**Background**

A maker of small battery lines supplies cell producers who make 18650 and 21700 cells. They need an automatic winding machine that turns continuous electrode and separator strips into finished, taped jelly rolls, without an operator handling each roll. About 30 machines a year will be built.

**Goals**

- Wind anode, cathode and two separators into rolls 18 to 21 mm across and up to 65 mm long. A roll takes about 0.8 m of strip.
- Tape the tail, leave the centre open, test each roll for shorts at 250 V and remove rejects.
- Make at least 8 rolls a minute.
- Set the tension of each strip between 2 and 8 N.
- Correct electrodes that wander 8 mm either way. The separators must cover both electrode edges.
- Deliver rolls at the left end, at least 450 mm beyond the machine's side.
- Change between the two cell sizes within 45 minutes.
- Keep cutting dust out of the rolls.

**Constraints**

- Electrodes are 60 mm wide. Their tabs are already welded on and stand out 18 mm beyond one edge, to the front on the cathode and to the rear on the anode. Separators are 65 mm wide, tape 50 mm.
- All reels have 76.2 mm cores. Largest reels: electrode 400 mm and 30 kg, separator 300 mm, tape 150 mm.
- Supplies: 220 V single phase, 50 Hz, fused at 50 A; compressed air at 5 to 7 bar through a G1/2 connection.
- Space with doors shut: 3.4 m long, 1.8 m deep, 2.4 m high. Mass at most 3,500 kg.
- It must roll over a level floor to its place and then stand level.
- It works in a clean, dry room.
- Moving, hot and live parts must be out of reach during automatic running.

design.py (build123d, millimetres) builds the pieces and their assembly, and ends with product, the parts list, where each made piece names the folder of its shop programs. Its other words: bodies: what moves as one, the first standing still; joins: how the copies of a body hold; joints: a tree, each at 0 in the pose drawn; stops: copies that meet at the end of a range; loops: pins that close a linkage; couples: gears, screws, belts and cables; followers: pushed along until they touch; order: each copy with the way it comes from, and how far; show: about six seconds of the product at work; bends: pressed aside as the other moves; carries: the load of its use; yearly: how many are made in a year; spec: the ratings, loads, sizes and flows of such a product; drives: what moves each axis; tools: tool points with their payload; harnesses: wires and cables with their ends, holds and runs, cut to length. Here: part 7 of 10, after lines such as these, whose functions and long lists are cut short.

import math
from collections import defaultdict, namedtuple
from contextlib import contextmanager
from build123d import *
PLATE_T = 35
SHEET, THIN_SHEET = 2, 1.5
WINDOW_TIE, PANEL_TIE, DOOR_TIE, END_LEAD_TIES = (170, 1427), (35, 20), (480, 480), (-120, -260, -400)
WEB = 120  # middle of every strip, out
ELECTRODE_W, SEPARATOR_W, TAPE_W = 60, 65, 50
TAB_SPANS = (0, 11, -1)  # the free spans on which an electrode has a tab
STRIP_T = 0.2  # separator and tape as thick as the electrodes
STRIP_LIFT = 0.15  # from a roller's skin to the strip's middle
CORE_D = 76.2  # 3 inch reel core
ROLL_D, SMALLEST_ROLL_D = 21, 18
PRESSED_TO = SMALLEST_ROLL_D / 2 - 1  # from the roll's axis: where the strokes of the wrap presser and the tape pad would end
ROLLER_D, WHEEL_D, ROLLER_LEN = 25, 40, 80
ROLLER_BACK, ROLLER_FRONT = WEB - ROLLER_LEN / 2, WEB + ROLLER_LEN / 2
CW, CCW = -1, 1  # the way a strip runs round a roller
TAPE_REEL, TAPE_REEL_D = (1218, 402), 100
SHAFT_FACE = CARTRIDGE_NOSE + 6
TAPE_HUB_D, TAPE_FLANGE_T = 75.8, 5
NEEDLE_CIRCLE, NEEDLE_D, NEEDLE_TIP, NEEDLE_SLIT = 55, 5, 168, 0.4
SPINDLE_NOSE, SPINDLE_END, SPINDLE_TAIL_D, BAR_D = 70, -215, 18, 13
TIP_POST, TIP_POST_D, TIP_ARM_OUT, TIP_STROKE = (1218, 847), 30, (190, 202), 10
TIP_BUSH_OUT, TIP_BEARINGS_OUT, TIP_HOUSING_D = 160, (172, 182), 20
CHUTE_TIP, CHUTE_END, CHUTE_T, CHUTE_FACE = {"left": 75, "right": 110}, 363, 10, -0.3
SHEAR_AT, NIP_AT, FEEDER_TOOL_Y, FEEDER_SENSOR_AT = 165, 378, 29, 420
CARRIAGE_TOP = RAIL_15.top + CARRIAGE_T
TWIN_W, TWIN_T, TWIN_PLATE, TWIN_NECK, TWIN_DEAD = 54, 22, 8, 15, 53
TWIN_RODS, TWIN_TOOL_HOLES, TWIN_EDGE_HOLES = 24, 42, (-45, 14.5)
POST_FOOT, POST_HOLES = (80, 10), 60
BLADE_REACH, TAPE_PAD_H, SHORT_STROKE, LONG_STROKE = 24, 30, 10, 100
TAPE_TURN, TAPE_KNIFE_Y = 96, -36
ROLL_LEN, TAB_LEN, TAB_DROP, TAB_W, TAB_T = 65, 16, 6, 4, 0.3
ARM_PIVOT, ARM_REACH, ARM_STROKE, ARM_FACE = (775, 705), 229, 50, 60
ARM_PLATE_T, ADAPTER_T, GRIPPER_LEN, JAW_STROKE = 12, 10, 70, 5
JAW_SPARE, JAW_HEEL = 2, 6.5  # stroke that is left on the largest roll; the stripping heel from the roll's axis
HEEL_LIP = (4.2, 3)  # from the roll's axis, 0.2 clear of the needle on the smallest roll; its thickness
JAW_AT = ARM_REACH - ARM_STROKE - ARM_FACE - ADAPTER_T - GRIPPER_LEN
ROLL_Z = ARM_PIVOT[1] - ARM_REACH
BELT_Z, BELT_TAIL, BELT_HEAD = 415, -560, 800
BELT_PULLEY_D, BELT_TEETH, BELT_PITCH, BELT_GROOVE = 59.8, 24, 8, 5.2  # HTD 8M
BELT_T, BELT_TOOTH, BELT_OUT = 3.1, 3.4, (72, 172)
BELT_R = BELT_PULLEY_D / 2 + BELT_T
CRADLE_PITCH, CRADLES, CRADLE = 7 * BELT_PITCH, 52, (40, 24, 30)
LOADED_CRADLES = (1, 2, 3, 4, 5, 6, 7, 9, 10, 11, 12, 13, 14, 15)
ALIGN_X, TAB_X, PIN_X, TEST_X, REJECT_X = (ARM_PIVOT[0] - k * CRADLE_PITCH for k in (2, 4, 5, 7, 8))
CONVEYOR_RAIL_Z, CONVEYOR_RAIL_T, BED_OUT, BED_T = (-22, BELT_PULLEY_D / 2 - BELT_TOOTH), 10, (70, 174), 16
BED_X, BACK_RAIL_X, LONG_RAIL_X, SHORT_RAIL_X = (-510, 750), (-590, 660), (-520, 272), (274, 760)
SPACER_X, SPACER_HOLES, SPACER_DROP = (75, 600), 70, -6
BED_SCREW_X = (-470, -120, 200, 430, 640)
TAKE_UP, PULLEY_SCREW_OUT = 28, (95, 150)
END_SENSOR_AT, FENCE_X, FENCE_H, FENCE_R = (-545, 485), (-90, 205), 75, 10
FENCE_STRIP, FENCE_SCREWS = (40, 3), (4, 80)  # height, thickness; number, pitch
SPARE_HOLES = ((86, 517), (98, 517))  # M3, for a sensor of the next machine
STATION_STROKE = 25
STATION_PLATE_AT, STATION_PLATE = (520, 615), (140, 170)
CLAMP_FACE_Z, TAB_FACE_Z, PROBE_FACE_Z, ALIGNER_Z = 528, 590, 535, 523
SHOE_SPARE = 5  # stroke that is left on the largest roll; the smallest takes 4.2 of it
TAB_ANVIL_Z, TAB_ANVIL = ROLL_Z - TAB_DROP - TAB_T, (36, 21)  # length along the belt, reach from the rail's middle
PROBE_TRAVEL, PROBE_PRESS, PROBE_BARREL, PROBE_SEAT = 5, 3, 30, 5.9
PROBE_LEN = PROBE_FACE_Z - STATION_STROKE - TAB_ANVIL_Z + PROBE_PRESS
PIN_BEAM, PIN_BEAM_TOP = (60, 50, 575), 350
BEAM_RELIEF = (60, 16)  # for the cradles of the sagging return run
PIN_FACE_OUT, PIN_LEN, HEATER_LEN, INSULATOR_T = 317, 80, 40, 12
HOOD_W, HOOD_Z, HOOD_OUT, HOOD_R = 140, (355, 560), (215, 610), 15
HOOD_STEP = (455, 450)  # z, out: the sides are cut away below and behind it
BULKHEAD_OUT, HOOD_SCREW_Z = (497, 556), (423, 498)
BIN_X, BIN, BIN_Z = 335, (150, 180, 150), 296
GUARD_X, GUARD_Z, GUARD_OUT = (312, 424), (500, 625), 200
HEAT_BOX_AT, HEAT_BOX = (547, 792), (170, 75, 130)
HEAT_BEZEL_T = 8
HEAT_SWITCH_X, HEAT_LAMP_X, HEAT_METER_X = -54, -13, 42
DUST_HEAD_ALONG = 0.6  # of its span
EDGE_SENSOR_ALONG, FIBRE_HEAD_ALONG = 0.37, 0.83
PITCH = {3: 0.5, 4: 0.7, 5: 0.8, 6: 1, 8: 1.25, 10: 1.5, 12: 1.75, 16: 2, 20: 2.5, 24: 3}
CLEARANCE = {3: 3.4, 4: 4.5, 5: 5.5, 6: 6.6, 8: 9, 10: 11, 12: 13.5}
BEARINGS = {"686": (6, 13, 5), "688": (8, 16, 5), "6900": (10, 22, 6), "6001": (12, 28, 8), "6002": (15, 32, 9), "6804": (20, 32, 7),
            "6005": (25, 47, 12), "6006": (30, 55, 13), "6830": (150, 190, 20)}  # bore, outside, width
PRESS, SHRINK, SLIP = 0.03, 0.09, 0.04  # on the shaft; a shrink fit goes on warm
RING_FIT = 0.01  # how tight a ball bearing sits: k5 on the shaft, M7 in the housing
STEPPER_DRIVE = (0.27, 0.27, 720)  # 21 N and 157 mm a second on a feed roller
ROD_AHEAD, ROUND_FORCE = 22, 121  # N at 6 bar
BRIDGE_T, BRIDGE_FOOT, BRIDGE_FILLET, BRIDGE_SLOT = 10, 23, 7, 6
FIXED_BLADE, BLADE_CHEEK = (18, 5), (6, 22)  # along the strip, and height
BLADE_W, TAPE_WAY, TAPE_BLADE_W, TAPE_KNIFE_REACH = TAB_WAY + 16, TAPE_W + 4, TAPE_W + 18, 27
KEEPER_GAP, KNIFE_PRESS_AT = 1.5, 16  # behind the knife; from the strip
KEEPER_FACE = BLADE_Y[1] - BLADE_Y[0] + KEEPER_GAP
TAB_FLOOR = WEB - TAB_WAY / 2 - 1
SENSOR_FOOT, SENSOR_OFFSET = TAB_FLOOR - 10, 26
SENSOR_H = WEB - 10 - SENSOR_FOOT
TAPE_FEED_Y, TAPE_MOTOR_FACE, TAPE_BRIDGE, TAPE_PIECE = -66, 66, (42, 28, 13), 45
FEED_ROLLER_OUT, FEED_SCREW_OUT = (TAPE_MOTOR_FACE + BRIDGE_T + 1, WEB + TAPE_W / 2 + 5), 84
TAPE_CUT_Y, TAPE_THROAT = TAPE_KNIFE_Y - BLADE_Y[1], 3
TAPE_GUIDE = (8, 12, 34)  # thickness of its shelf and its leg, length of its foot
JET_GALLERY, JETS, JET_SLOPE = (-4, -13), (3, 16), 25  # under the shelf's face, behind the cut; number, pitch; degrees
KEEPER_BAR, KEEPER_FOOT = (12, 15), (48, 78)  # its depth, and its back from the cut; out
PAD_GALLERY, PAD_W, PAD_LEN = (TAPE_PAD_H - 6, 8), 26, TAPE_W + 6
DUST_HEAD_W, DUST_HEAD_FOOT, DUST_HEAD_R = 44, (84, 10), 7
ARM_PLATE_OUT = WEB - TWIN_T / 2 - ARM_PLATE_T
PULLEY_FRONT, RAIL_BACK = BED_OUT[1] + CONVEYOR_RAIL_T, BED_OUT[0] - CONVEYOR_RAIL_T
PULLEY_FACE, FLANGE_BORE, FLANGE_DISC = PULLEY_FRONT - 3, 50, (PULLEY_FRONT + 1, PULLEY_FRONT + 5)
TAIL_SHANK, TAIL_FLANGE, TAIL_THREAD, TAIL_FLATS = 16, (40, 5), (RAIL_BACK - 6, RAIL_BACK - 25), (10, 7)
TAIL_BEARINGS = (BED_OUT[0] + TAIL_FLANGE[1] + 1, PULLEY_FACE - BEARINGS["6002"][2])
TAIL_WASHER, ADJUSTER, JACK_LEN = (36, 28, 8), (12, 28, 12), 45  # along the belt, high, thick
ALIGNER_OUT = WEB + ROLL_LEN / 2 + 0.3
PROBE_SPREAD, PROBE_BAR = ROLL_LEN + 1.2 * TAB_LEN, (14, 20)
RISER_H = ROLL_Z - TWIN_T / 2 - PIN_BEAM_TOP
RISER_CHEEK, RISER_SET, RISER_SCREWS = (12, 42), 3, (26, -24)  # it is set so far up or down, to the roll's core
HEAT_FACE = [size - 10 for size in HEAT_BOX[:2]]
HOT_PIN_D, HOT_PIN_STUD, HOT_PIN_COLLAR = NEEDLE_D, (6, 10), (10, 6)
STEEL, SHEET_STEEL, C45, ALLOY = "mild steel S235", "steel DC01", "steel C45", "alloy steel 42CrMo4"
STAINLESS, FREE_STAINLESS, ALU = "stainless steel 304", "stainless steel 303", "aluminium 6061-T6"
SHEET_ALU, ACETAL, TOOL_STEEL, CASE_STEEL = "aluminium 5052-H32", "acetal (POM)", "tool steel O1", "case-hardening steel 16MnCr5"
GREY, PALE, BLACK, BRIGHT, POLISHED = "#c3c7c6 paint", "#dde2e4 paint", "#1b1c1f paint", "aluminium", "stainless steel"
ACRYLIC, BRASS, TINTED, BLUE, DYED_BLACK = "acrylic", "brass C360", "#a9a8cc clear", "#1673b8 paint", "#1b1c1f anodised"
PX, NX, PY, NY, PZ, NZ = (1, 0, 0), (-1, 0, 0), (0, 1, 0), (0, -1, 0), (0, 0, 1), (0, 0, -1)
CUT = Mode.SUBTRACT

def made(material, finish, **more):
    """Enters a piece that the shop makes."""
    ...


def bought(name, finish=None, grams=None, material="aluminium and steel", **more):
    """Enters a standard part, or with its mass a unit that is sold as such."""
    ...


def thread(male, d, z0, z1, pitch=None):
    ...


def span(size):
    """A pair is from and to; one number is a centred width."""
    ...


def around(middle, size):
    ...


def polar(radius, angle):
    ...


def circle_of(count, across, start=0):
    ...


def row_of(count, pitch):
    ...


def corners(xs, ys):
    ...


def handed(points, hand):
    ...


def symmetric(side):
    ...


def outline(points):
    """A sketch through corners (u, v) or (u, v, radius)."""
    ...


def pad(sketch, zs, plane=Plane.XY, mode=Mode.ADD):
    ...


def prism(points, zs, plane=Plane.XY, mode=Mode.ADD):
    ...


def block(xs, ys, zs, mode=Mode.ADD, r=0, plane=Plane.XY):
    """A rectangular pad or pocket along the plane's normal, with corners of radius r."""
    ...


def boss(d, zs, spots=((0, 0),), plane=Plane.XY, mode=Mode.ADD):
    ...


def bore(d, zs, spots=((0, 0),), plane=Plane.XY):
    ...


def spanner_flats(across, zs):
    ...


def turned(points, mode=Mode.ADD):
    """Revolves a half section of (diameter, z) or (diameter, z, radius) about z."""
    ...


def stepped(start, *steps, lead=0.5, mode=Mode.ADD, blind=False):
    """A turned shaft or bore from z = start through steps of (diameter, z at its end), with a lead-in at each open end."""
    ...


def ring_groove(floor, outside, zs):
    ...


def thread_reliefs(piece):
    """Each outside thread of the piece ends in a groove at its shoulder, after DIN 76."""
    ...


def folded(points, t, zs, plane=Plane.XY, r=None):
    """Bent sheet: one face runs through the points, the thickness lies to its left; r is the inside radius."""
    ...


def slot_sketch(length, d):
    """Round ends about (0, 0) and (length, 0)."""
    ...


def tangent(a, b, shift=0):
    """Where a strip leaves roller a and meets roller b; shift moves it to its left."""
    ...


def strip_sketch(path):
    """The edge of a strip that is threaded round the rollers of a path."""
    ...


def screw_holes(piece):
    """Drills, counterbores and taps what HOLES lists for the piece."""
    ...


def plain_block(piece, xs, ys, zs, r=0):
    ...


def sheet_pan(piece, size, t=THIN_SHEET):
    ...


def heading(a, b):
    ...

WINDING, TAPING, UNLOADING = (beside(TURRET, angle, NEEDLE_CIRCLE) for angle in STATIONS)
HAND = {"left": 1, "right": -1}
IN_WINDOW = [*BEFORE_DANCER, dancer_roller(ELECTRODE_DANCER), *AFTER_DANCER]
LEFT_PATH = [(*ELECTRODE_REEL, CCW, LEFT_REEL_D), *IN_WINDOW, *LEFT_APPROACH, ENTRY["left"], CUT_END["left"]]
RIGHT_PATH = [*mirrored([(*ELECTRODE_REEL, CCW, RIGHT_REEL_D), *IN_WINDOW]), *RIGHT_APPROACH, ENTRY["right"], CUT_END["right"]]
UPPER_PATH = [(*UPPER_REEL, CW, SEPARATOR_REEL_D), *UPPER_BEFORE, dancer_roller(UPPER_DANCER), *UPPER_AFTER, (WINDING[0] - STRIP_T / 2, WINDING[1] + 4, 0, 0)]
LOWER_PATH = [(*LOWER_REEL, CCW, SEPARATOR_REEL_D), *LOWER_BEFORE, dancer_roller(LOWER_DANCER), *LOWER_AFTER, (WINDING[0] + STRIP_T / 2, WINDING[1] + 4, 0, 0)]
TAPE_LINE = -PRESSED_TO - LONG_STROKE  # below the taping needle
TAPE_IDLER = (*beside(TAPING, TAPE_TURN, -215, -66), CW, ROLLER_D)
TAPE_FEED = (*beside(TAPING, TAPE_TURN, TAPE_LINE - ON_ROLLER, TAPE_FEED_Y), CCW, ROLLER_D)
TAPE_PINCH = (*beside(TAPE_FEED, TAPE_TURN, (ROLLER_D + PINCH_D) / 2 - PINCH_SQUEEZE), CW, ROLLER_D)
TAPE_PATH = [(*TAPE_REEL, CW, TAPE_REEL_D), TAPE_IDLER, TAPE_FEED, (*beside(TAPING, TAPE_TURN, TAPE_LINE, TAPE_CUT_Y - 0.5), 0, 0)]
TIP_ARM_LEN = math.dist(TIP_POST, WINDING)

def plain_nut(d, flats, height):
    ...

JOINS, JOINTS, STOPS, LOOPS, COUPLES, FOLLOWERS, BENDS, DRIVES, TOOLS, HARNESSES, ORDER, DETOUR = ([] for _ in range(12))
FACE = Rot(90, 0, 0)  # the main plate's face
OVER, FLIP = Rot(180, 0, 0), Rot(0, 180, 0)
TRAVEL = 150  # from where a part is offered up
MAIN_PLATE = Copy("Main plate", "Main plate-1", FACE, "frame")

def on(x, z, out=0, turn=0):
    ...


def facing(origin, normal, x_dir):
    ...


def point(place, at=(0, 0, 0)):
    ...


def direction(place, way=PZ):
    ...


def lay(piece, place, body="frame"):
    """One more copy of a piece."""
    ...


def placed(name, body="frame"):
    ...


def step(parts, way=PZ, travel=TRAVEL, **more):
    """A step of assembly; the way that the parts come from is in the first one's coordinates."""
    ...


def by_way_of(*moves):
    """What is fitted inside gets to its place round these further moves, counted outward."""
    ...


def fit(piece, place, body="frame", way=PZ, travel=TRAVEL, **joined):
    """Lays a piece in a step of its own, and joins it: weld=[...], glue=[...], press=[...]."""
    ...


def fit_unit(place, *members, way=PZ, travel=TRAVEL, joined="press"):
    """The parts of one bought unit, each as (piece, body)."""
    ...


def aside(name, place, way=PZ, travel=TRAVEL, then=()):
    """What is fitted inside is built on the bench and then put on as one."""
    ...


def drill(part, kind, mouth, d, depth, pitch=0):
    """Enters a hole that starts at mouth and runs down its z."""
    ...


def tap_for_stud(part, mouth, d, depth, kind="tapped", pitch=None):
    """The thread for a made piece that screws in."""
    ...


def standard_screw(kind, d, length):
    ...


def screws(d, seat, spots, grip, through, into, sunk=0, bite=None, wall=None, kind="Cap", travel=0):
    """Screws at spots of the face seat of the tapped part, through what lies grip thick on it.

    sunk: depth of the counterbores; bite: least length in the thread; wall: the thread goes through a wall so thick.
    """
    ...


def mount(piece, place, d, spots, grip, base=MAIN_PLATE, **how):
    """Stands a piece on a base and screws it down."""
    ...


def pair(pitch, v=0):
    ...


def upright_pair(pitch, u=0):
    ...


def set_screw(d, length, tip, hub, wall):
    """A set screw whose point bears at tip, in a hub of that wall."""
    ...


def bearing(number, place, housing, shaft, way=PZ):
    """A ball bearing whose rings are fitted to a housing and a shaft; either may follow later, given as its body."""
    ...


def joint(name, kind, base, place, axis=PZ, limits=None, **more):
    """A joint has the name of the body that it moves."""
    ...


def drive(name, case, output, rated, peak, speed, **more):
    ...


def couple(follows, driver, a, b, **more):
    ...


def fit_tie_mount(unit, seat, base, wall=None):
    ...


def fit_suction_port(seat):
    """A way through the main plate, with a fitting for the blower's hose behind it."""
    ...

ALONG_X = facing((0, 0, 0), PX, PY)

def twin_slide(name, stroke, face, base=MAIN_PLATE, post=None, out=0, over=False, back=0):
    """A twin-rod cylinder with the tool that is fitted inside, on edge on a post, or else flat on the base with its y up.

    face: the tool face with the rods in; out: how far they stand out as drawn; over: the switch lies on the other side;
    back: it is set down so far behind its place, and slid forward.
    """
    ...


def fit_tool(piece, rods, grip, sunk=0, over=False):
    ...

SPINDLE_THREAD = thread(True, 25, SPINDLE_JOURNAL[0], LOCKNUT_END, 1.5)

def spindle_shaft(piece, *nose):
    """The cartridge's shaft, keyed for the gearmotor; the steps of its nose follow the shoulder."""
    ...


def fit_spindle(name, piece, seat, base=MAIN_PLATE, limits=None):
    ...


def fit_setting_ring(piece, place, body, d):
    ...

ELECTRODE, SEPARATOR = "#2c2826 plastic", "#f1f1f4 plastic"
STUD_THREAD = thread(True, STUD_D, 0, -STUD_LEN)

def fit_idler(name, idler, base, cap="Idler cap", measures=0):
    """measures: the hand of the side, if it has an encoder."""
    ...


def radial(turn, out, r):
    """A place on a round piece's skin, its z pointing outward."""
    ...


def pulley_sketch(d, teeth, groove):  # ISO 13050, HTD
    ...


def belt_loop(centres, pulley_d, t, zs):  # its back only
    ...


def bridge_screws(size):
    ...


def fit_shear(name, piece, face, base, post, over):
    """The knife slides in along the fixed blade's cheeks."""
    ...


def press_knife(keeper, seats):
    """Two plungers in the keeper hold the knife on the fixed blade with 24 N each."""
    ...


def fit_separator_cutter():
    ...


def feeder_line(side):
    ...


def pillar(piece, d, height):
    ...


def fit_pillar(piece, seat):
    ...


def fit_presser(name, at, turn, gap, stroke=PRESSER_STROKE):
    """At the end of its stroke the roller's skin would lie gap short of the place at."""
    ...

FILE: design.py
@made(ALU, DYED_BLACK)
def make_tape_guide():
    """The tape lies on its shelf, glue side up, well under the blade that its leg holds.

    Air jets in the shelf blow along the tape's back: they draw the new end down off the blade's edge, and pull it taut over the pad as it is fed.
    """
    (shelf, leg, foot), back, floor = TAPE_GUIDE, TAPE_THROAT + FIXED_BLADE[1], WEB - TAPE_BLADE_W / 2 - 3
    under, (near, far) = TAPE_MOTOR_FACE + BRIDGE_T + 1, around(WEB, TAPE_WAY - 1)
    with BuildPart() as guide:
        prism([(back, 0), (back + leg + foot, 0), (back + leg + foot, POST_FOOT[1]), (back + leg, POST_FOOT[1], 4), (back + leg, ROLLER_FRONT),
               (back, ROLLER_FRONT), (back, floor, 2.8), (0, floor, 2.8), (0, far), (-shelf, far), (-shelf, under),
               (back, under, 4)], (1, FIXED_BLADE[0]), Plane.XZ)
        block((-shelf, back / 2), (-BLADE_CHEEK[0] - 0.5, 0), (floor, near), CUT)  # for the blade's cheek
        bore(5 - PITCH[5], (near + 6, far), [JET_GALLERY])
        for z in row_of(*JETS):
            bore(1, (0, 2 * shelf), plane=Plane((*JET_GALLERY, WEB + z), z_dir=polar(1, 90 - JET_SLOPE)))
        screw_holes("Tape guide")
    return guide.part


@made(ALU, DYED_BLACK)
def make_tape_knife_keeper():
    (depth, rear), (low, high), back = KEEPER_BAR, KEEPER_FOOT, TAPE_THROAT + FIXED_BLADE[1]
    (x0, x1), top, end = around(-KNIFE_PRESS_AT, depth), back + TAPE_GUIDE[1], WEB + TAPE_BLADE_W / 2 + 2
    with BuildPart() as keeper:
        prism([(x0, low, 4), (top, low), (top, high), (x1, high, 6), (x1, end, 2), (x0, end, 2)], (-rear, -KEEPER_FACE), Plane.XZ)
        block((back, top), (-1, rear), KEEPER_FOOT)
        screw_holes("Tape knife keeper")
    return keeper.part


def fit_tape_shear(line):
    seat = on(*TAPING, 0, TAPE_TURN) * Pos(TAPE_LINE + CHUTE_FACE, TAPE_CUT_Y)
    back, leg = TAPE_THROAT + FIXED_BLADE[1], TAPE_GUIDE[1]
    with aside("tape guide", seat):
        guide = fit("Tape guide", seat)
        tap_for_stud(guide, seat * Pos(*JET_GALLERY, WEB + (TAPE_WAY - 1) / 2), 5, 6, "tapped through")  # air port
        blade = fit("Tape blade", seat * facing((back, 0, WEB), NX, NY), way=NX)
        screws(4, blade.place * OVER, upright_pair(40, 11), leg, guide, blade, bite=3, wall=FIXED_BLADE[1])
    screws(5, seat, [(back + leg + x, -(1 + FIXED_BLADE[0]) / 2) for x in (12, 27)], POST_FOOT[1], guide, MAIN_PLATE)
    fit_shear("tape knife", "Tape knife", line * Pos(-TAPE_KNIFE_REACH - 5, TAPE_KNIFE_Y), MAIN_PLATE, "Tall post", True)
    with aside("tape knife keeper", seat, PY, 2, [direction(seat, (0, 0, TRAVEL))]):
        keeper = fit("Tape knife keeper", seat)
        press_knife(keeper, [seat * facing((-KNIFE_PRESS_AT, KEEPER_FACE, out), NY, PX) for out in around(WEB, TAPE_WAY + 6)])
    screws(4, seat * facing((back + leg / 2, -1, sum(KEEPER_FOOT) / 2), PY, PZ), pair(18), KEEPER_BAR[1] + 1, keeper, guide, sunk=4.5, bite=7)


def fit_tape_feed():
    """Draws the tape off its reel, and meters the next piece out to the air jets."""
    seat = on(*TAPE_FEED[:2], 0, TAPE_TURN)
    face = seat * Pos(0, 0, TAPE_MOTOR_FACE)
    with aside("tape feed", seat):
        bridge = fit("Tape motor bridge", seat)
        motor, shaft = fit_unit(face, ("Feed motor", "frame"), ("Feed motor shaft", "tape feed"), way=NZ)
        screws(3, face, circle_of(2, 22, 45), BRIDGE_T, bridge, motor, sunk=3.5)
        feed = fit("Tape feed roller", seat, "tape feed")
        set_screw(4, 8, seat * radial(0, FEED_SCREW_OUT, 2.5), feed, ROLLER_D / 2 - 2.5)
    screws(6, seat, bridge_screws(TAPE_BRIDGE), BRIDGE_T, bridge, MAIN_PLATE, travel=TRAVEL)
    joint("tape feed", "hinge", "frame", seat)
    drive("tape feed", motor, shaft, *STEPPER_DRIVE)
    return feed


def fit_turret_tools():
    fit_presser("winding presser", WINDING, 0, NEEDLE_D / 2 - 0.5)
    fit_presser("wrap presser", TAPING, 180, PRESSED_TO)
    fit_separator_cutter()
    feed = fit_tape_feed()
    line = on(*TAPING, WEB, TAPE_TURN) * Pos(TAPE_LINE - STRIP_LIFT, 0)
    fit_tape_shear(line)
    with twin_slide("tape pad", LONG_STROKE, line * Pos(-TAPE_PAD_H, 0), post="Tall post") as rods:
        shoe = fit_tool("Tape pad", rods, TAPE_PAD_H, TAPE_PAD_H - 10)
        tap_for_stud(shoe, shoe.place * Pos(*PAD_GALLERY, PAD_LEN / 2), 5, 6, "tapped through")  # vacuum port
    fit_idler("tape idler 1", TAPE_IDLER, MAIN_PLATE, "Plain idler cap")
    pinch = fit_idler("tape idler 2", TAPE_PINCH, MAIN_PLATE, "Plain idler cap")
    couple(pinch.body, feed.body, fit("Pinch sleeve", pinch.place, pinch.body, glue=[pinch]), feed, friction=True)
    hub = fit_idler("tape reel", (*TAPE_REEL, CW, CORE_D), MAIN_PLATE)
    fit("Tape reel", hub.place, hub.body)
    fit_setting_ring("Tape collar", hub.place * Pos(0, 0, WEB + TAPE_W / 2), hub.body, TAPE_HUB_D)


def fit_tip_post():
    post = fit("Tip post", on(*TIP_POST, 0, heading(TIP_POST, WINDING)))
    screws(6, post.place * OVER, upright_pair(16), PLATE_T, MAIN_PLATE, post)
    return post


def fit_tip_support(post):
    """Steadies the free end of the needle that winds."""
    seat, axis = post.place, post.place * Pos(TIP_ARM_LEN, 0)
    nose = axis * Pos(0, 0, TIP_ARM_OUT[1])
    with aside("tip support", seat):
        arm = fit("Tip arm", seat)
        body, rod = fit_unit(nose, ("Tip cylinder", "frame"), ("Tip cylinder rod", "tip support"))
        screws(3, nose, [(-10, -10), (10, 10)], 45, body, arm, sunk=3.5)
        with aside("tip bush", nose, NZ):
            housing = fit("Tip housing", nose, "tip support")
            rings = [bearing("688", axis * Pos(0, 0, TIP_BEARINGS_OUT[0] + k * BEARINGS["688"][2]), housing, "tip bush", NZ)[1] for k in (1, 0)]
            fit("Tip bush", axis, "tip bush", NZ, press=rings)
    screws(5, seat * Pos(0, 0, TIP_ARM_OUT[0]), pair(16), TIP_ARM_OUT[1] - TIP_ARM_OUT[0], arm, post, bite=10)
    joint("tip support", "slide", "frame", nose, PZ, (0, TIP_STROKE))
    joint("tip bush", "hinge", "tip support", nose)
    drive("tip support", body, rod, ROUND_FORCE, ROUND_FORCE, 200)


@made(FREE_STAINLESS, POLISHED, threads=[STUD_THREAD])
def make_sensor_post():
    return pillar("Sensor post", 20, SENSOR_FOOT)


@bought("fork sensor for the strip's edge, 24 V 1 W", "#202226 plastic", 60, "ABS")
def make_edge_sensor():
    with BuildPart() as sensor:
        block(20, (-10, SENSOR_OFFSET), (0, 6), r=3)
        block(20, around(SENSOR_OFFSET, 30), (0, SENSOR_H), r=3)
        block(20, around(SENSOR_OFFSET, 10), (TAB_FLOOR - SENSOR_FOOT, SENSOR_H), CUT)
        screw_holes("Edge sensor")
    return sensor.part


@made(ALU, BRIGHT)
def make_dust_head():
    (length, t), half, r = DUST_HEAD_FOOT, DUST_HEAD_W / 2, DUST_HEAD_R
    side = [(length / 2, 0), (length / 2, t), (half, t, r), (half, ROLLER_FRONT), (8, ROLLER_FRONT), (8, TAB_FLOOR, r)]
    with BuildPart() as head:
        prism(symmetric(side), DUST_HEAD_W, Plane.YZ)
        bore(14, (0, ROLLER_BACK))  # suction from behind the plate
        screw_holes("Dust head")
    return head.part


@bought("antistatic strip brush 20 x 72", "black plastic", 9, "nylon")
def make_dust_brush():
    return plain_block("Dust brush", 20, (0.2, 8), around(WEB, 72))


@bought("reflective optical fibre head on its bracket", "#202226 plastic", 25, "ABS and steel")
def make_fibre_head():
    with BuildPart() as head:
        block(14, (-8, 16), (0, 4), r=2)
        block(14, (8, 16), (0, SENSOR_H), r=2)
        boss(6, (-20, -16), [(0, SENSOR_H - 8)], Plane.XZ)
        screw_holes("Fibre head")
    return head.part


def on_span(a, b, share):
    """A place on the straight strip between two rollers, its x along the strip."""
    leaves, meets = (tuple(p)[:2] for p in tangent(a, b))
    return on(*leaves, 0, heading(leaves, meets)) * Pos(share * math.dist(leaves, meets), 0)


def fit_strip_watchers():
    """The edge guide steers by the sensor just after the window plate's last roller; the one at the feeder checks the result."""
    for (side, hand), path in zip(HAND.items(), (LEFT_PATH, RIGHT_PATH)):
        leaving = path[len(IN_WINDOW):][:2]
        seat = on_span(*leaving, DUST_HEAD_ALONG)
        fit_suction_port(seat)
        head = mount("Dust head", seat, 5, upright_pair(68), DUST_HEAD_FOOT[1])
        for turn in (0, 180):
            fit("Dust brush", seat * Rot(0, 0, turn), glue=[head])
        seat = on_span(*leaving, FIBRE_HEAD_ALONG) * Rot(0, 0, 90 - 90 * hand) * Pos(0, -SENSOR_OFFSET)
        mount("Fibre head", seat * Pos(0, 0, SENSOR_FOOT), 5, [(0, 0)], 4, fit_pillar("Sensor post", seat), bite=8)
        for place in (on_span(*leaving, EDGE_SENSOR_ALONG) * Rot(0, 0, 180), feeder_line(side) * Pos(FEEDER_SENSOR_AT, 0)):
            seat = place * Rot(0, 0, 90 + 90 * hand) * Pos(0, -SENSOR_OFFSET)
            mount("Edge sensor", seat * Pos(0, 0, SENSOR_FOOT), 5, [(0, 0)], 6, fit_pillar("Sensor post", seat))


def threaded_strip(path, width, tabs=0):
    """tabs: 1 if they stand out to the front, -1 if toward the plate."""
    with BuildPart() as strip:
        pad(strip_sketch(path), around(WEB, width))
        for k in TAB_SPANS if tabs else ():
            seat = Plane(FACE.inverse() * on_span(path[:-1][k], path[1:][k], 0.5))
            block(TAB_W, STRIP_T / 2, (WEB, WEB + tabs * (ROLL_LEN / 2 + TAB_LEN)), plane=seat)
    return strip.part


@bought("cathode strip, threaded", ELECTRODE, 70, "coated aluminium foil", prop=True, flexible=True)
def make_cathode_strip():
    return threaded_strip(LEFT_PATH, ELECTRODE_W, 1)


@bought("anode strip, threaded", ELECTRODE, 60, "coated copper foil", prop=True, flexible=True)
def make_anode_strip():
    return threaded_strip(RIGHT_PATH, ELECTRODE_W, -1)


@bought("separator strip, threaded from the upper reel", SEPARATOR, 10, "polyethylene", prop=True, flexible=True)
def make_upper_separator_strip():
    return threaded_strip(UPPER_PATH, SEPARATOR_W)


@bought("separator strip, threaded from the lower reel", SEPARATOR, 10, "polyethylene", prop=True, flexible=True)
def make_lower_separator_strip():
    return threaded_strip(LOWER_PATH, SEPARATOR_W)


@bought("termination tape, threaded", "#4fb596 plastic", 3, "polypropylene", prop=True, flexible=True)
def make_tape_strip():
    return threaded_strip(TAPE_PATH, TAPE_W)


def thread_strips():
    for piece in ("Cathode strip", "Anode strip", "Upper separator strip", "Lower separator strip", "Tape strip"):
        step([lay(piece, FACE)], None, in_place="threaded")


# ---------------------------------------------------------------- Unloading arm, conveyor and its stations

@bought("jelly roll 21 x 65 with its two tabs", "#cfe8cf plastic", 55, "wound foil and polyethylene", prop=True)
def make_jelly_roll():
    with BuildPart() as roll:
        stepped(-ROLL_LEN / 2, (ROLL_D, ROLL_LEN / 2), lead=0.8)
        bore(NEEDLE_D + 0.1, ROLL_LEN)
        block(TAB_W, around(-TAB_DROP, TAB_T), ROLL_LEN + 2 * TAB_LEN)
    return roll.part


@made(C45, "steel", threads=[SPINDLE_THREAD])
def make_arm_shaft():
    with BuildPart() as shaft:
        spindle_shaft("Arm shaft", (44, ARM_PLATE_OUT))
    return shaft.part


@made(ALU, BRIGHT)
def make_arm_plate():
    return plain_block("Arm plate", (-62, ARM_FACE - TWIN_NECK), 62, (0, ARM_PLATE_T), r=6)


@made(ALU, DYED_BLACK)
def make_gripper_adapter():
    return plain_block("Gripper adapter", (0, ADAPTER_T), 24, TWIN_W)


GRIPPER = "parallel gripper with air cylinder 16, opening 10, with position switch"


@bought(GRIPPER, BRIGHT, 130)
def make_gripper():
    track = 2 * (9 + JAW_STROKE - JAW_SPARE) + 0.1  # its ends stop the fingers
    with BuildPart() as body:
        block(24, 30, (-GRIPPER_LEN, -9), r=2, plane=Plane.YZ)
        block((-9, 0), 16, 33)
        block((-6.05, -2.95), 12.1, track, CUT)
        block((-3, 0), 8.1, track, CUT)
        screw_holes("Gripper")
    return body.part


@bought(GRIPPER, "steel", 8, "steel")
def make_gripper_finger():
    with BuildPart() as finger:
        block((-6, -3), 12, (JAW_SPARE + 1, 9))
        block((-3, 14), 8, (JAW_SPARE + 1, 9))
        screw_holes("Gripper finger")
    return finger.part


def gripper_jaw(piece, hand):
    """Its heel closes behind the roll and backs onto the spindle's nose, which so takes the needle's pull."""
    face, back = ROLL_LEN / 2 + 0.5, WEB - SPINDLE_NOSE - 0.5
    with BuildPart() as jaw:
        prism(handed([(1, -28, 3), (JAW_AT + 9, -28, 3), (JAW_AT + 9, back), (JAW_AT - 9, back), (JAW_AT - 9, 28, 4), (1, 28, 3)], hand), (9, 16))
        block(around(JAW_AT, 18), (hand * face, hand * back), (JAW_HEEL, 9))
        block(around(JAW_AT, 18), (hand * face, hand * (face + HEEL_LIP[1])), (HEEL_LIP[0], JAW_HEEL))
        block((20, 2 * JAW_AT), CRADLE[1] + 4, (9, 16), CUT, r=4)  # straddles the cradle
        bore(ROLL_D, 56, [(JAW_AT, 0)], Plane.XZ)
        block((0, 2 * JAW_AT), (hand * (face - 10), hand * face), (9, 11), CUT)  # run-out of the seat
        screw_holes(piece)
    return jaw.part


@made(ACETAL, "white plastic")
def make_gripper_jaw():
    return gripper_jaw("Gripper jaw", -1)


@made(ACETAL, "white plastic")
def make_upper_gripper_jaw():
    return gripper_jaw("Upper gripper jaw", 1)

def fit_unloading_arm():
    turn = heading(ARM_PIVOT, UNLOADING)
    seat = on(*ARM_PIVOT, 0, turn)
    shaft = fit_spindle("arm", "Arm shaft", seat, limits=(ARM_SWING, 0))
    plate = mount("Arm plate", seat * Pos(0, 0, ARM_PLATE_OUT), 6, pair(26), ARM_PLATE_T, shaft, sunk=6.5)
    with twin_slide("arm reach", ARM_STROKE, seat * facing((ARM_FACE, 0, WEB), NY, PX), plate) as rods:
        nose = rods.place * Pos(ADAPTER_T + GRIPPER_LEN, 0)
        with aside("gripper", nose, PX):
            adapter = fit("Gripper adapter", rods.place, rods.body)
            body, fingers = lay("Gripper", nose, rods.body), [lay("Gripper finger", nose * Rot(180 * k, 0, 0), f"jaw {k + 1}") for k in (0, 1)]
            step([body, *fingers], PX)
            screws(4, rods.place * facing((ADAPTER_T, 0, 0), NX, PY), upright_pair(18), ADAPTER_T, adapter, body, sunk=4.5, bite=8)
        screws(4, rods.place * ALONG_X, upright_pair(TWIN_TOOL_HOLES), ADAPTER_T, adapter, rods, wall=TWIN_PLATE)
        for finger, piece in zip(fingers, ("Gripper jaw", "Upper gripper jaw")):
            jaw = fit(piece, finger.place, finger.body)
            screws(3, finger.place * Pos(0, 0, 9), pair((4.5, 11)), 7, jaw, finger, wall=8 - JAW_SPARE)
            joint(finger.body, "slide", rods.body, finger.place, PZ, (-JAW_SPARE, JAW_STROKE - JAW_SPARE))
            drive(finger.body, body, finger, 34, 34, 100)
    fit_tie_mount("gripper", seat * Pos(0, 8 - TWIN_W / 2, WEB + TWIN_T / 2) * Rot(0, 0, 90), placed("Long cylinder-3", plate.body))
    fit("Jelly roll", seat * Pos(ARM_REACH - ARM_STROKE, 0, WEB) * Rot(0, 0, 90), fingers[0].body, rests=[placed("Gripper jaw-1")])
    TOOLS.append({"on": body.name, "at": point(nose, (JAW_AT, 0, 0)), "payload_kg": 0.1})


ARM_SWING = round(-90 - heading(ARM_PIVOT, UNLOADING), 1)


@made(C45, "steel", threads=[SPINDLE_THREAD])
def make_conveyor_shaft():
    with BuildPart() as shaft:
        spindle_shaft("Conveyor shaft", (20 - SLIP, FLANGE_DISC[0]))
        for out in PULLEY_SCREW_OUT:
            block((9, 10), 20, around(out, 12), CUT)  # flats for the set screws
    return shaft.part


def conveyor_pulley(back):
    """A length of toothed pulley bar, with a spigot for the flange."""
    pad(pulley_sketch(BELT_PULLEY_D, BELT_TEETH, BELT_GROOVE), (back, BED_OUT[1]))
    stepped(PULLEY_FACE, (FLANGE_BORE + SHRINK, BED_OUT[1]), blind=True)


@made(ALU, BRIGHT)
def make_pulley_flange():
    with BuildPart() as flange:
        stepped(BED_OUT[1], (2 * BELT_R + 2, PULLEY_FRONT), (FLANGE_BORE + 8, FLANGE_DISC[1]), lead=1)
        stepped(BED_OUT[1], (FLANGE_BORE, FLANGE_DISC[0]), mode=CUT, blind=True)
        screw_holes("Pulley flange")
    return flange.part


@made(ALU, BRIGHT)
def make_drive_pulley():
    with BuildPart() as pulley:
        conveyor_pulley(SHAFT_FACE)
        stepped(SHAFT_FACE, (20, PULLEY_FACE), mode=CUT)
        screw_holes("Drive pulley")
    return pulley.part


@made(ALU, BRIGHT)
def make_tail_pulley():
    (_, seat, width), (back, front), rim = BEARINGS["6002"], TAIL_BEARINGS, BED_OUT[0] + 1
    with BuildPart() as pulley:
        conveyor_pulley(rim)
        stepped(rim, (TAIL_FLANGE[0] + 2, back), (seat - RING_FIT, back + width), (seat - 4, front), (seat - RING_FIT, front + width), mode=CUT)
    return pulley.part


@made(C45, "steel", threads=[thread(True, TAIL_SHANK, *TAIL_THREAD)])
def make_tail_axle():
    """Its nut, at 90 N m, draws the flange flat on the back rail; so it bears a belt that is set to 300 N a span."""
    (flange, t), (flats, length) = TAIL_FLANGE, TAIL_FLATS
    with BuildPart() as axle:
        stepped(TAIL_THREAD[1] - length, (flats + 3, TAIL_THREAD[1]), (TAIL_SHANK, BED_OUT[0]), (flange, BED_OUT[0] + t), (19, TAIL_BEARINGS[0]),
                (15 + RING_FIT, PULLEY_FRONT))
        spanner_flats(flats, (TAIL_THREAD[1] - length, TAIL_THREAD[1]))
        ring_groove(14.3, 16, (PULLEY_FACE, PULLEY_FACE + 1.1))  # DIN 471
        thread_reliefs("Tail axle")
    return axle.part


@made(STEEL, "zinc steel")
def make_tail_washer():
    length, height, t = TAIL_WASHER
    with BuildPart() as washer:
        block(length, height, (0, t), r=3)
        bore(TAIL_SHANK + 0.5, (0, t))
    return washer.part


@made(STEEL, "zinc steel")
def make_belt_adjuster():
    """Stands behind the back rail; its screw bears on the tail washer, and so pushes the axle along."""
    return plain_block("Belt adjuster", *ADJUSTER[:2], (0, ADJUSTER[2]))


@bought("ISO4032 M16")
def make_tail_nut():
    return plain_nut(TAIL_SHANK, 24, 14.8)


@bought("shaft circlip DIN 471 15 x 1, groove 14.3 x 1.1", "blackened steel", 0.7, "spring steel")
def make_tail_circlip():
    with BuildPart() as ring:
        boss(17.8, (0, 1), [(0, 0.4)])
        block(10, (-10.7, -5), (0, 1), r=1)
        bore(14.3, (0, 1))
        block(3.3, (-11, 0), (0, 1), CUT)
        bore(1.7, (0, 1), pair(6.7, -8.7))
    return ring.part


def cradle_place(k):
    """On the belt's back, counted from under the arm along the upper run; about the tail pulley."""
    centres, half_turn = BELT_HEAD - BELT_TAIL, BELT_TEETH * BELT_PITCH / 2
    lap, run = divmod((BELT_HEAD - ARM_PIVOT[0] + k * CRADLE_PITCH) % (CRADLES * CRADLE_PITCH), centres + half_turn)
    round_pulley = 180 * max(run - centres, 0) / half_turn
    return Pos(centres / 2, 0) * Rot(0, 0, 180 * lap) * Pos(centres / 2 - min(run, centres), 0) * Rot(0, 0, round_pulley) * Pos(0, BELT_R)


@bought("timing belt HTD 2912-8M-100 with 52 welded V cradles", "#1d1f24 rubber", 2500, "polyurethane rubber")
def make_conveyor_belt():
    (w, depth, h), apex = CRADLE, ROLL_Z - BELT_Z - BELT_R - ROLL_D / math.sqrt(2)
    cradle = outline([(-6, -1), (6, -1), (6, 1), (w / 2, 6), (w / 2, h), (h - apex, h), (0, apex), (apex - h, h), (-w / 2, h), (-w / 2, 6), (-6, 1)])
    centres, land = BELT_HEAD - BELT_TAIL, BELT_PULLEY_D / 2
    tooth, teeth = outline(symmetric([(1.2, land - BELT_TOOTH), (BELT_GROOVE / 2, land)])), row_of(centres // BELT_PITCH - 5, BELT_PITCH)
    with BuildPart() as belt:
        belt_loop(centres, BELT_PULLEY_D, BELT_T, BELT_OUT)
        pad(Sketch() + [Pos(centres / 2, 0) * Rot(0, 0, turn) * Pos(x, 0) * tooth for turn in (0, 180) for x in teeth], BELT_OUT)  # on the free runs only
        pad(Sketch() + [cradle_place(k) * cradle for k in range(CRADLES)], around(WEB, depth))
    return belt.part


@made(ALU, BRIGHT)
def make_conveyor_bed():
    return plain_block("Conveyor bed", BED_X, (CONVEYOR_RAIL_Z[1] - BED_T, CONVEYOR_RAIL_Z[1]), BED_OUT)


@made(STEEL, "zinc steel")
def make_back_rail():
    zs = (RAIL_BACK, BED_OUT[0])
    with BuildPart() as rail:
        block(BACK_RAIL_X, CONVEYOR_RAIL_Z, zs, r=6)
        pad(Pos(BELT_TAIL - TAKE_UP / 2, 0) * slot_sketch(TAKE_UP, TAIL_SHANK + 0.3), zs, mode=CUT)  # the belt's take-up
        for x in END_LEAD_TIES:
            bore(4, zs, upright_pair(12, x))  # for cable ties
        screw_holes("Back rail")
    return rail.part


@made(STAINLESS, "chrome")
def make_long_front_rail():
    return plain_block("Long front rail", LONG_RAIL_X, CONVEYOR_RAIL_Z, (0, CONVEYOR_RAIL_T), r=6)


@made(STAINLESS, "chrome")
def make_short_front_rail():
    return plain_block("Short front rail", SHORT_RAIL_X, CONVEYOR_RAIL_Z, (0, CONVEYOR_RAIL_T), r=6)


@made(ALU, BRIGHT)
def make_conveyor_spacer():
    return plain_block("Conveyor spacer", SPACER_HOLES + 30, CONVEYOR_RAIL_Z, (0, RAIL_BACK), r=6)


@made(STAINLESS, POLISHED)
def make_roll_fence():
    with BuildPart() as fence:
        folded([(0, FENCE_H), (0, 0), (40, 0)], 3, [x - SPACER_X[0] for x in FENCE_X], Plane.YZ)
        fillet(fence.edges().filter_by(Axis.Y).group_by(Axis.Z)[-1], FENCE_R)
        screw_holes("Roll fence")
    return fence.part


@made(STAINLESS, POLISHED)
def make_fence_strip():
    height, t = FENCE_STRIP
    return plain_block("Fence strip", FENCE_X[1] - FENCE_X[0], height, (0, t), FENCE_R)


@bought("photoelectric sensor on its bracket, 24 V 1 W", "#202226 plastic", 120, "ABS and steel")
def make_end_sensor():
    rise = END_SENSOR_AT[1] - BELT_Z
    with BuildPart() as sensor:
        block(40, (15, rise + 12), (-3, 0), r=4)
        block(34, around(rise, 22), (0, 16), r=2)
        screw_holes("End sensor")
    return sensor.part


def fit_conveyor():
    line, head, tail = on(0, BELT_Z), on(BELT_HEAD, BELT_Z), on(BELT_TAIL, BELT_Z)
    bed_edge = CONVEYOR_RAIL_Z[1] - BED_T / 2
    fit_spindle("conveyor", "Conveyor shaft", head)
    with aside("drive pulley", head):
        driver = fit("Drive pulley", head, "conveyor")
        flange = fit("Pulley flange", head, "conveyor", press=[driver])
    screws(5, head * Pos(0, 0, FLANGE_DISC[0]), [(0, 0)], FLANGE_DISC[1] - FLANGE_DISC[0], flange, placed("Conveyor shaft-1", "conveyor"), bite=10, kind="Countersunk")
    for out in PULLEY_SCREW_OUT:
        set_screw(8, 12, head * Pos(9, 0, out) * ALONG_X, driver, BELT_PULLEY_D / 2 - 9)
    with aside("conveyor frame", line):
        rail = fit("Back rail", line)
        bed = fit("Conveyor bed", line)
        screws(6, line * Pos(0, bed_edge, BED_OUT[0]) * OVER, [(x, 0) for x in BED_SCREW_X[::2]], CONVEYOR_RAIL_T, rail, bed, sunk=6.5, bite=12)
        axle = fit("Tail axle", tail)
        back = tail * Pos(0, 0, RAIL_BACK) * OVER
        fit("Tail washer", back)
        fit("Tail nut", back * Pos(0, 0, TAIL_WASHER[2]))
        adjuster = mount("Belt adjuster", back * Pos((TAIL_WASHER[0] + TAKE_UP + ADJUSTER[0]) / 2, 0), 4, upright_pair(18), ADJUSTER[2], rail, wall=CONVEYOR_RAIL_T)
        jack = back * Pos(TAIL_WASHER[0] / 2, 0, ADJUSTER[2] / 2 - 0.5) * ALONG_X
        drill(adjuster, "tapped through", jack * Pos(0, 0, TAKE_UP / 2 + ADJUSTER[0]), 6, ADJUSTER[0], PITCH[6])
        fit(standard_screw("Set", 6, JACK_LEN), jack * Pos(0, 0, JACK_LEN), travel=JACK_LEN)
        sensor = fit("End sensor", line * Pos(END_SENSOR_AT[0], 0, RAIL_BACK), way=NZ)
        screws(4, sensor.place * OVER, pair(24, -20), 3, sensor, rail, wall=CONVEYOR_RAIL_T, kind="Button")
    for x in SPACER_X[::-1]:
        spacer = fit("Conveyor spacer", line * Pos(x, 0), way=PY)
        screws(8, spacer.place, pair(SPACER_HOLES, SPACER_DROP), BED_OUT[0], [rail, spacer], MAIN_PLATE)
    top = spacer.place * facing((0, CONVEYOR_RAIL_Z[1], RAIL_BACK), PY, PX)
    fence = mount("Roll fence", top, 4, pair(40, 24), 3, spacer, bite=7, kind="Button")
    mount("Fence strip", top * Pos(sum(FENCE_X) / 2 - SPACER_X[0], 0, FENCE_H - FENCE_STRIP[0] / 2) * FACE, 4, [(x, 10) for x in row_of(*FENCE_SCREWS)],
          FENCE_STRIP[1], fence, bite=4, wall=3, kind="Button")
    for at in SPARE_HOLES:
        drill(MAIN_PLATE, "tapped", on(*at), 3, 8, PITCH[3])
    belt = lay("Conveyor belt", tail)
    step([belt], None, in_place="wound")
    with aside("tail pulley", tail):  # goes into the slack belt
        idler = fit("Tail pulley", tail, "tail pulley")
        for out, way in zip(TAIL_BEARINGS, (NZ, PZ)):
            bearing("6002", tail * Pos(0, 0, out), idler, axle, way)
    fit("Tail circlip", tail * Pos(0, 0, PULLEY_FACE), snap=[axle])
    fit("Pulley flange", tail, "tail pulley", press=[idler])
    for piece, xs in (("Long front rail", BED_SCREW_X[:3]), ("Short front rail", BED_SCREW_X[3:])):
        front = mount(piece, line * Pos(0, 0, BED_OUT[1]), 5, [(x, bed_edge) for x in xs], CONVEYOR_RAIL_T, bed, kind="Countersunk")
    for base, out, way in ((rail, RAIL_BACK, NX), (front, BED_OUT[1], PX)):
        seat, height = on(TEST_X, BELT_Z) * facing((0, CONVEYOR_RAIL_Z[1], out + CONVEYOR_RAIL_T / 2), PY, way), TAB_ANVIL_Z - BELT_Z - CONVEYOR_RAIL_Z[1]
        mount("Tab anvil", seat, 3, pair(24), height, base, sunk=height - 6, bite=6)
    with by_way_of((0, -2 * TRAVEL, 0)):
        step([lay("Jelly roll", on(ARM_PIVOT[0] - k * CRADLE_PITCH, ROLL_Z, WEB)) for k in LOADED_CRADLES], PY, ROLL_D)
    joint("tail pulley", "hinge", "frame", tail)
    couple("tail pulley", "conveyor", idler, driver, belt=belt.name)
    return front


@made(ALU, BRIGHT)
def make_aligner_shelf():
    return plain_block("Aligner shelf", TWIN_W + 6, (-TWIN_T / 2 - 12, -TWIN_T / 2), (0, ALIGNER_OUT - TWIN_NECK))


@made(ALU, BRIGHT)
def make_aligner_paddle():
    tip = ROLL_Z - ALIGNER_Z - 3
    with BuildPart() as paddle:
        prism([(10, -30), (10, 30), (-10, 30), (-10, 9, 7), (tip, 9, 3), (tip, -9, 3), (-10, -9, 7), (-10, -30)], (0, 8), Plane.YZ)
        screw_holes("Aligner paddle")
    return paddle.part


@made(ALU, DYED_BLACK)
def make_station_plate():
    return plain_block("Station plate", *STATION_PLATE, (0, CARRIAGE_TOP), r=5)


def vee_shoe(piece, face_z):
    apex = face_z - STATION_STROKE - ROLL_Z - ROLL_D / math.sqrt(2) + SHOE_SPARE
    with BuildPart() as shoe:
        prism([(0, -11), (apex + 9, -11), (apex + 9, -9), (apex, 0), (apex + 9, 9), (apex + 9, 11), (0, 11)], TWIN_W + 2)
        screw_holes(piece)
    return shoe.part


@made(ACETAL, "black plastic")
def make_roll_clamp():
    return vee_shoe("Roll clamp", CLAMP_FACE_Z)


@made(ALU, "#55585c anodised")
def make_rounding_shoe():
    return vee_shoe("Rounding shoe", TAB_FACE_Z)


@made(ACETAL, "white plastic")
def make_probe_bar():
    with BuildPart() as bar:
        block((0, PROBE_BAR[0]), PROBE_BAR[1], PROBE_SPREAD + 16)
        bore(PROBE_SEAT, (0, PROBE_BAR[0]), upright_pair(PROBE_SPREAD), Plane.YZ)
        bore(4, PROBE_BAR[1], upright_pair(10, PROBE_BAR[0] / 2), Plane.XZ)  # for a cable tie
        screw_holes("Probe bar")
    return bar.part


PROBE = "spring test probe 6 x 43, travel 5, 2 N, 250 V"


@bought(PROBE, "brass", 5, "brass")
def make_test_probe():
    with BuildPart() as probe:
        stepped(0, (6, PROBE_BAR[0]), (7.5, PROBE_BAR[0] + 1.5), (6, PROBE_BARREL))
        bore(3 + SLIP, (PROBE_BAR[0] - PROBE_TRAVEL, PROBE_BARREL))
    return probe.part


@bought(PROBE, "nickel", 2, "brass")
def make_test_probe_plunger():
    with BuildPart() as plunger:
        stepped(PROBE_BAR[0], (3, PROBE_LEN - 3), (5, PROBE_LEN))
    return plunger.part


@made(ACETAL, "white plastic")
def make_tab_anvil():
    """Stands on a rail and reaches over the belt; the tab rides up its ramp and lies on it under the probe."""
    (length, reach), top, half = TAB_ANVIL, TAB_ANVIL_Z - BELT_Z - CONVEYOR_RAIL_Z[1], CONVEYOR_RAIL_T / 2
    with BuildPart() as anvil:
        prism(symmetric([(length / 2, 0), (length / 2, top - 5), (5, top)]), (-reach, half), Plane.XZ)
        block(length, (half, reach), (0, BELT_TOOTH + BELT_T + 3), CUT)
        screw_holes("Tab anvil")
    return anvil.part


@made(ACRYLIC, TINTED)
def make_probe_guard():
    return hat_bracket("Probe guard", GUARD_X[1] - GUARD_X[0] - 6, GUARD_OUT - 3, 20, GUARD_Z[1] - GUARD_Z[0], 3)


@made(ACETAL, "white plastic", threads=[thread(False, 6, 0, 19)])
def make_reject_pusher():
    with BuildPart() as pusher:
        stepped(0, (10, PLATE_T - ROD_AHEAD + RAIL_BACK + 8), lead=1)
        bore(6, (0, 19))
        bore(6 - PITCH[6], (0, 22))
    return pusher.part


@made(STAINLESS, POLISHED)
def make_reject_bin():
    return sheet_pan("Reject bin", BIN)


@made(ALU, DYED_BLACK)
def make_pin_beam():
    with BuildPart() as beam:
        block(PIN_BEAM[0], (-PIN_BEAM[1], 0), (0, PIN_BEAM[2]))
        block(2 * BEAM_RELIEF[1], around(WEB, BEAM_RELIEF[0]), PIN_BEAM[0], CUT, 4, Plane.YZ)
        screw_holes("Pin beam")
    return beam.part


@made(ALU, DYED_BLACK)
def make_beam_end_block():
    return plain_block("Beam end block", PIN_BEAM[0] + 50, (-PIN_BEAM[1] - 20, 0), (0, 24), r=4)


@made(ALU, DYED_BLACK)
def make_pin_riser():
    """Its slotted cheek is clamped to the beam's side."""
    (t, drop), half = RISER_CHEEK, PIN_BEAM[0] / 2
    with BuildPart() as riser:
        prism([(-half - t, -drop), (-half, -drop), (-half, RISER_H - 20, 8), (half, RISER_H - 20), (half, RISER_H), (-half - t, RISER_H)], 50)
        for z in span(RISER_SCREWS[0]):
            pad(Pos(RISER_SCREWS[1] - RISER_SET, z) * slot_sketch(2 * RISER_SET, CLEARANCE[8]), (-half - t, -half), Plane.YZ, CUT)
        screw_holes("Pin riser")
    return riser.part


@made("G10 laminate", "#b9b27a plastic")
def make_pin_insulator():
    return plain_block("Pin insulator", (0, INSULATOR_T), 22, TWIN_W)


@bought("pin heater 230 V 100 W with thermocouple and thermal fuse", POLISHED, 28, "stainless steel",
        threads=[thread(True, 8, 0, -10), thread(False, HOT_PIN_STUD[0], HEATER_LEN, HEATER_LEN - 12)])
def make_pin_heater():
    with BuildPart() as heater:
        stepped(-10, (8, 0), (11, HEATER_LEN))
        bore(HOT_PIN_STUD[0], (HEATER_LEN - 12, HEATER_LEN))
    return heater.part


@made("aluminium 7075-T6", "#55585c anodised", threads=[thread(True, HOT_PIN_STUD[0], 0, -HOT_PIN_STUD[1])])
def make_hot_pin():
    """As thick as the needle. With its root at 120 C, its point is at 97 C."""
    (d, length), (collar, t) = HOT_PIN_STUD, HOT_PIN_COLLAR
    with BuildPart() as pin:
        turned([(0, -length), (d - 1, -length), (d, 0.5 - length), (d, 0), (collar, 0), (collar, t), (HOT_PIN_D + 2, t), (HOT_PIN_D, t + 1),
                (HOT_PIN_D, PIN_LEN - 8), (1, PIN_LEN), (0, PIN_LEN)])
        spanner_flats(collar - 2, (0, t))
        thread_reliefs("Hot pin")
    return pin.part


@made(ALU, DYED_BLACK)
def make_hood_bulkhead():
    with BuildPart() as plate:
        block(HOOD_W - 2 * THIN_SHEET, (0, HOOD_SCREW_Z[1] + 20 - PIN_BEAM_TOP), 12)
        block(80, (40, HOOD_SCREW_Z[1] - PIN_BEAM_TOP), 12, CUT, r=8)
        screw_holes("Hood bulkhead")
    return plate.part


@made(STAINLESS, "chrome")
def make_pin_hood():
    (low, top), (back, front) = HOOD_Z, HOOD_OUT
    with BuildPart() as hood:
        folded(symmetric([(HOOD_W / 2, low), (HOOD_W / 2, top)]), THIN_SHEET, (back, front - THIN_SHEET), r=HOOD_R - THIN_SHEET)
        prism([(low, back), (HOOD_STEP[0], back), (*HOOD_STEP, HOOD_R), (low, HOOD_STEP[1])], HOOD_W, Plane.YZ, CUT)
        screw_holes("Pin hood")
    return hood.part


@made(STAINLESS, "chrome")
def make_hood_front():
    with BuildPart() as front:
        prism(symmetric([(HOOD_W / 2, HOOD_Z[0]), (HOOD_W / 2, HOOD_Z[1], HOOD_R)]), (HOOD_OUT[1] - THIN_SHEET, HOOD_OUT[1]))
    return front.part


HEAT_CONTROL = "temperature control box for the hot pin, 230 V 5 W, its output fused at 1 A"


@bought(HEAT_CONTROL, BLUE, 900, "steel")
def make_heater_box():
    w, h, depth = HEAT_BOX
    with BuildPart() as case:
        block(w - 2, h - 2, (0, depth - HEAT_BEZEL_T), r=3)
        block(*HEAT_FACE, (0, depth))
        block(w - 14, h - 14, (10, depth - 2), CUT)
        boss(5, (depth, depth + 1.5), corners(*(size - 10 for size in HEAT_FACE)))  # the front's screw heads
        bore(12, (0, 10))  # cable entry
        screw_holes("Heater box")
    return case.part


@bought(HEAT_CONTROL, "white plastic", 20, "ABS")
def make_heater_box_bezel():
    zs = (HEAT_BOX[2] - HEAT_BEZEL_T, HEAT_BOX[2] + 1)
    with BuildPart() as bezel:
        block(*HEAT_BOX[:2], zs, r=4)
        block(*HEAT_FACE, zs, CUT)
    return bezel.part


@bought(HEAT_CONTROL, "#c8201e plastic", 5, "polycarbonate")
def make_heater_switch():
    with BuildPart() as rocker:
        prism([(y, HEAT_BOX[2] + z) for y, z in ((-14, 0), (14, 0), (14, 8), (0, 5), (-14, 5))], around(HEAT_SWITCH_X, 21), Plane.YZ)
    return rocker.part


@bought(HEAT_CONTROL, "#f0452a plastic", 5, "polycarbonate")
def make_heater_lamp():
    with BuildPart() as lamp:
        boss(27, (HEAT_BOX[2], HEAT_BOX[2] + 9), [(HEAT_LAMP_X, 0)])
        fillet(lamp.edges().sort_by(Axis.Z)[-1], 4)
    return lamp.part


@bought(HEAT_CONTROL, "#1c1d20 plastic", 14, "ABS")
def make_heater_meter():
    face = HEAT_BOX[2] + 6
    with BuildPart() as meter:
        block(around(HEAT_METER_X, 48), 48, (HEAT_BOX[2], face), r=2)
        block(around(HEAT_METER_X, 40), (-6, 20), (face - 0.8, face), CUT)
        boss(6, (face, face + 1), [(HEAT_METER_X + x, -15) for x in row_of(4, 10)])
    return meter.part
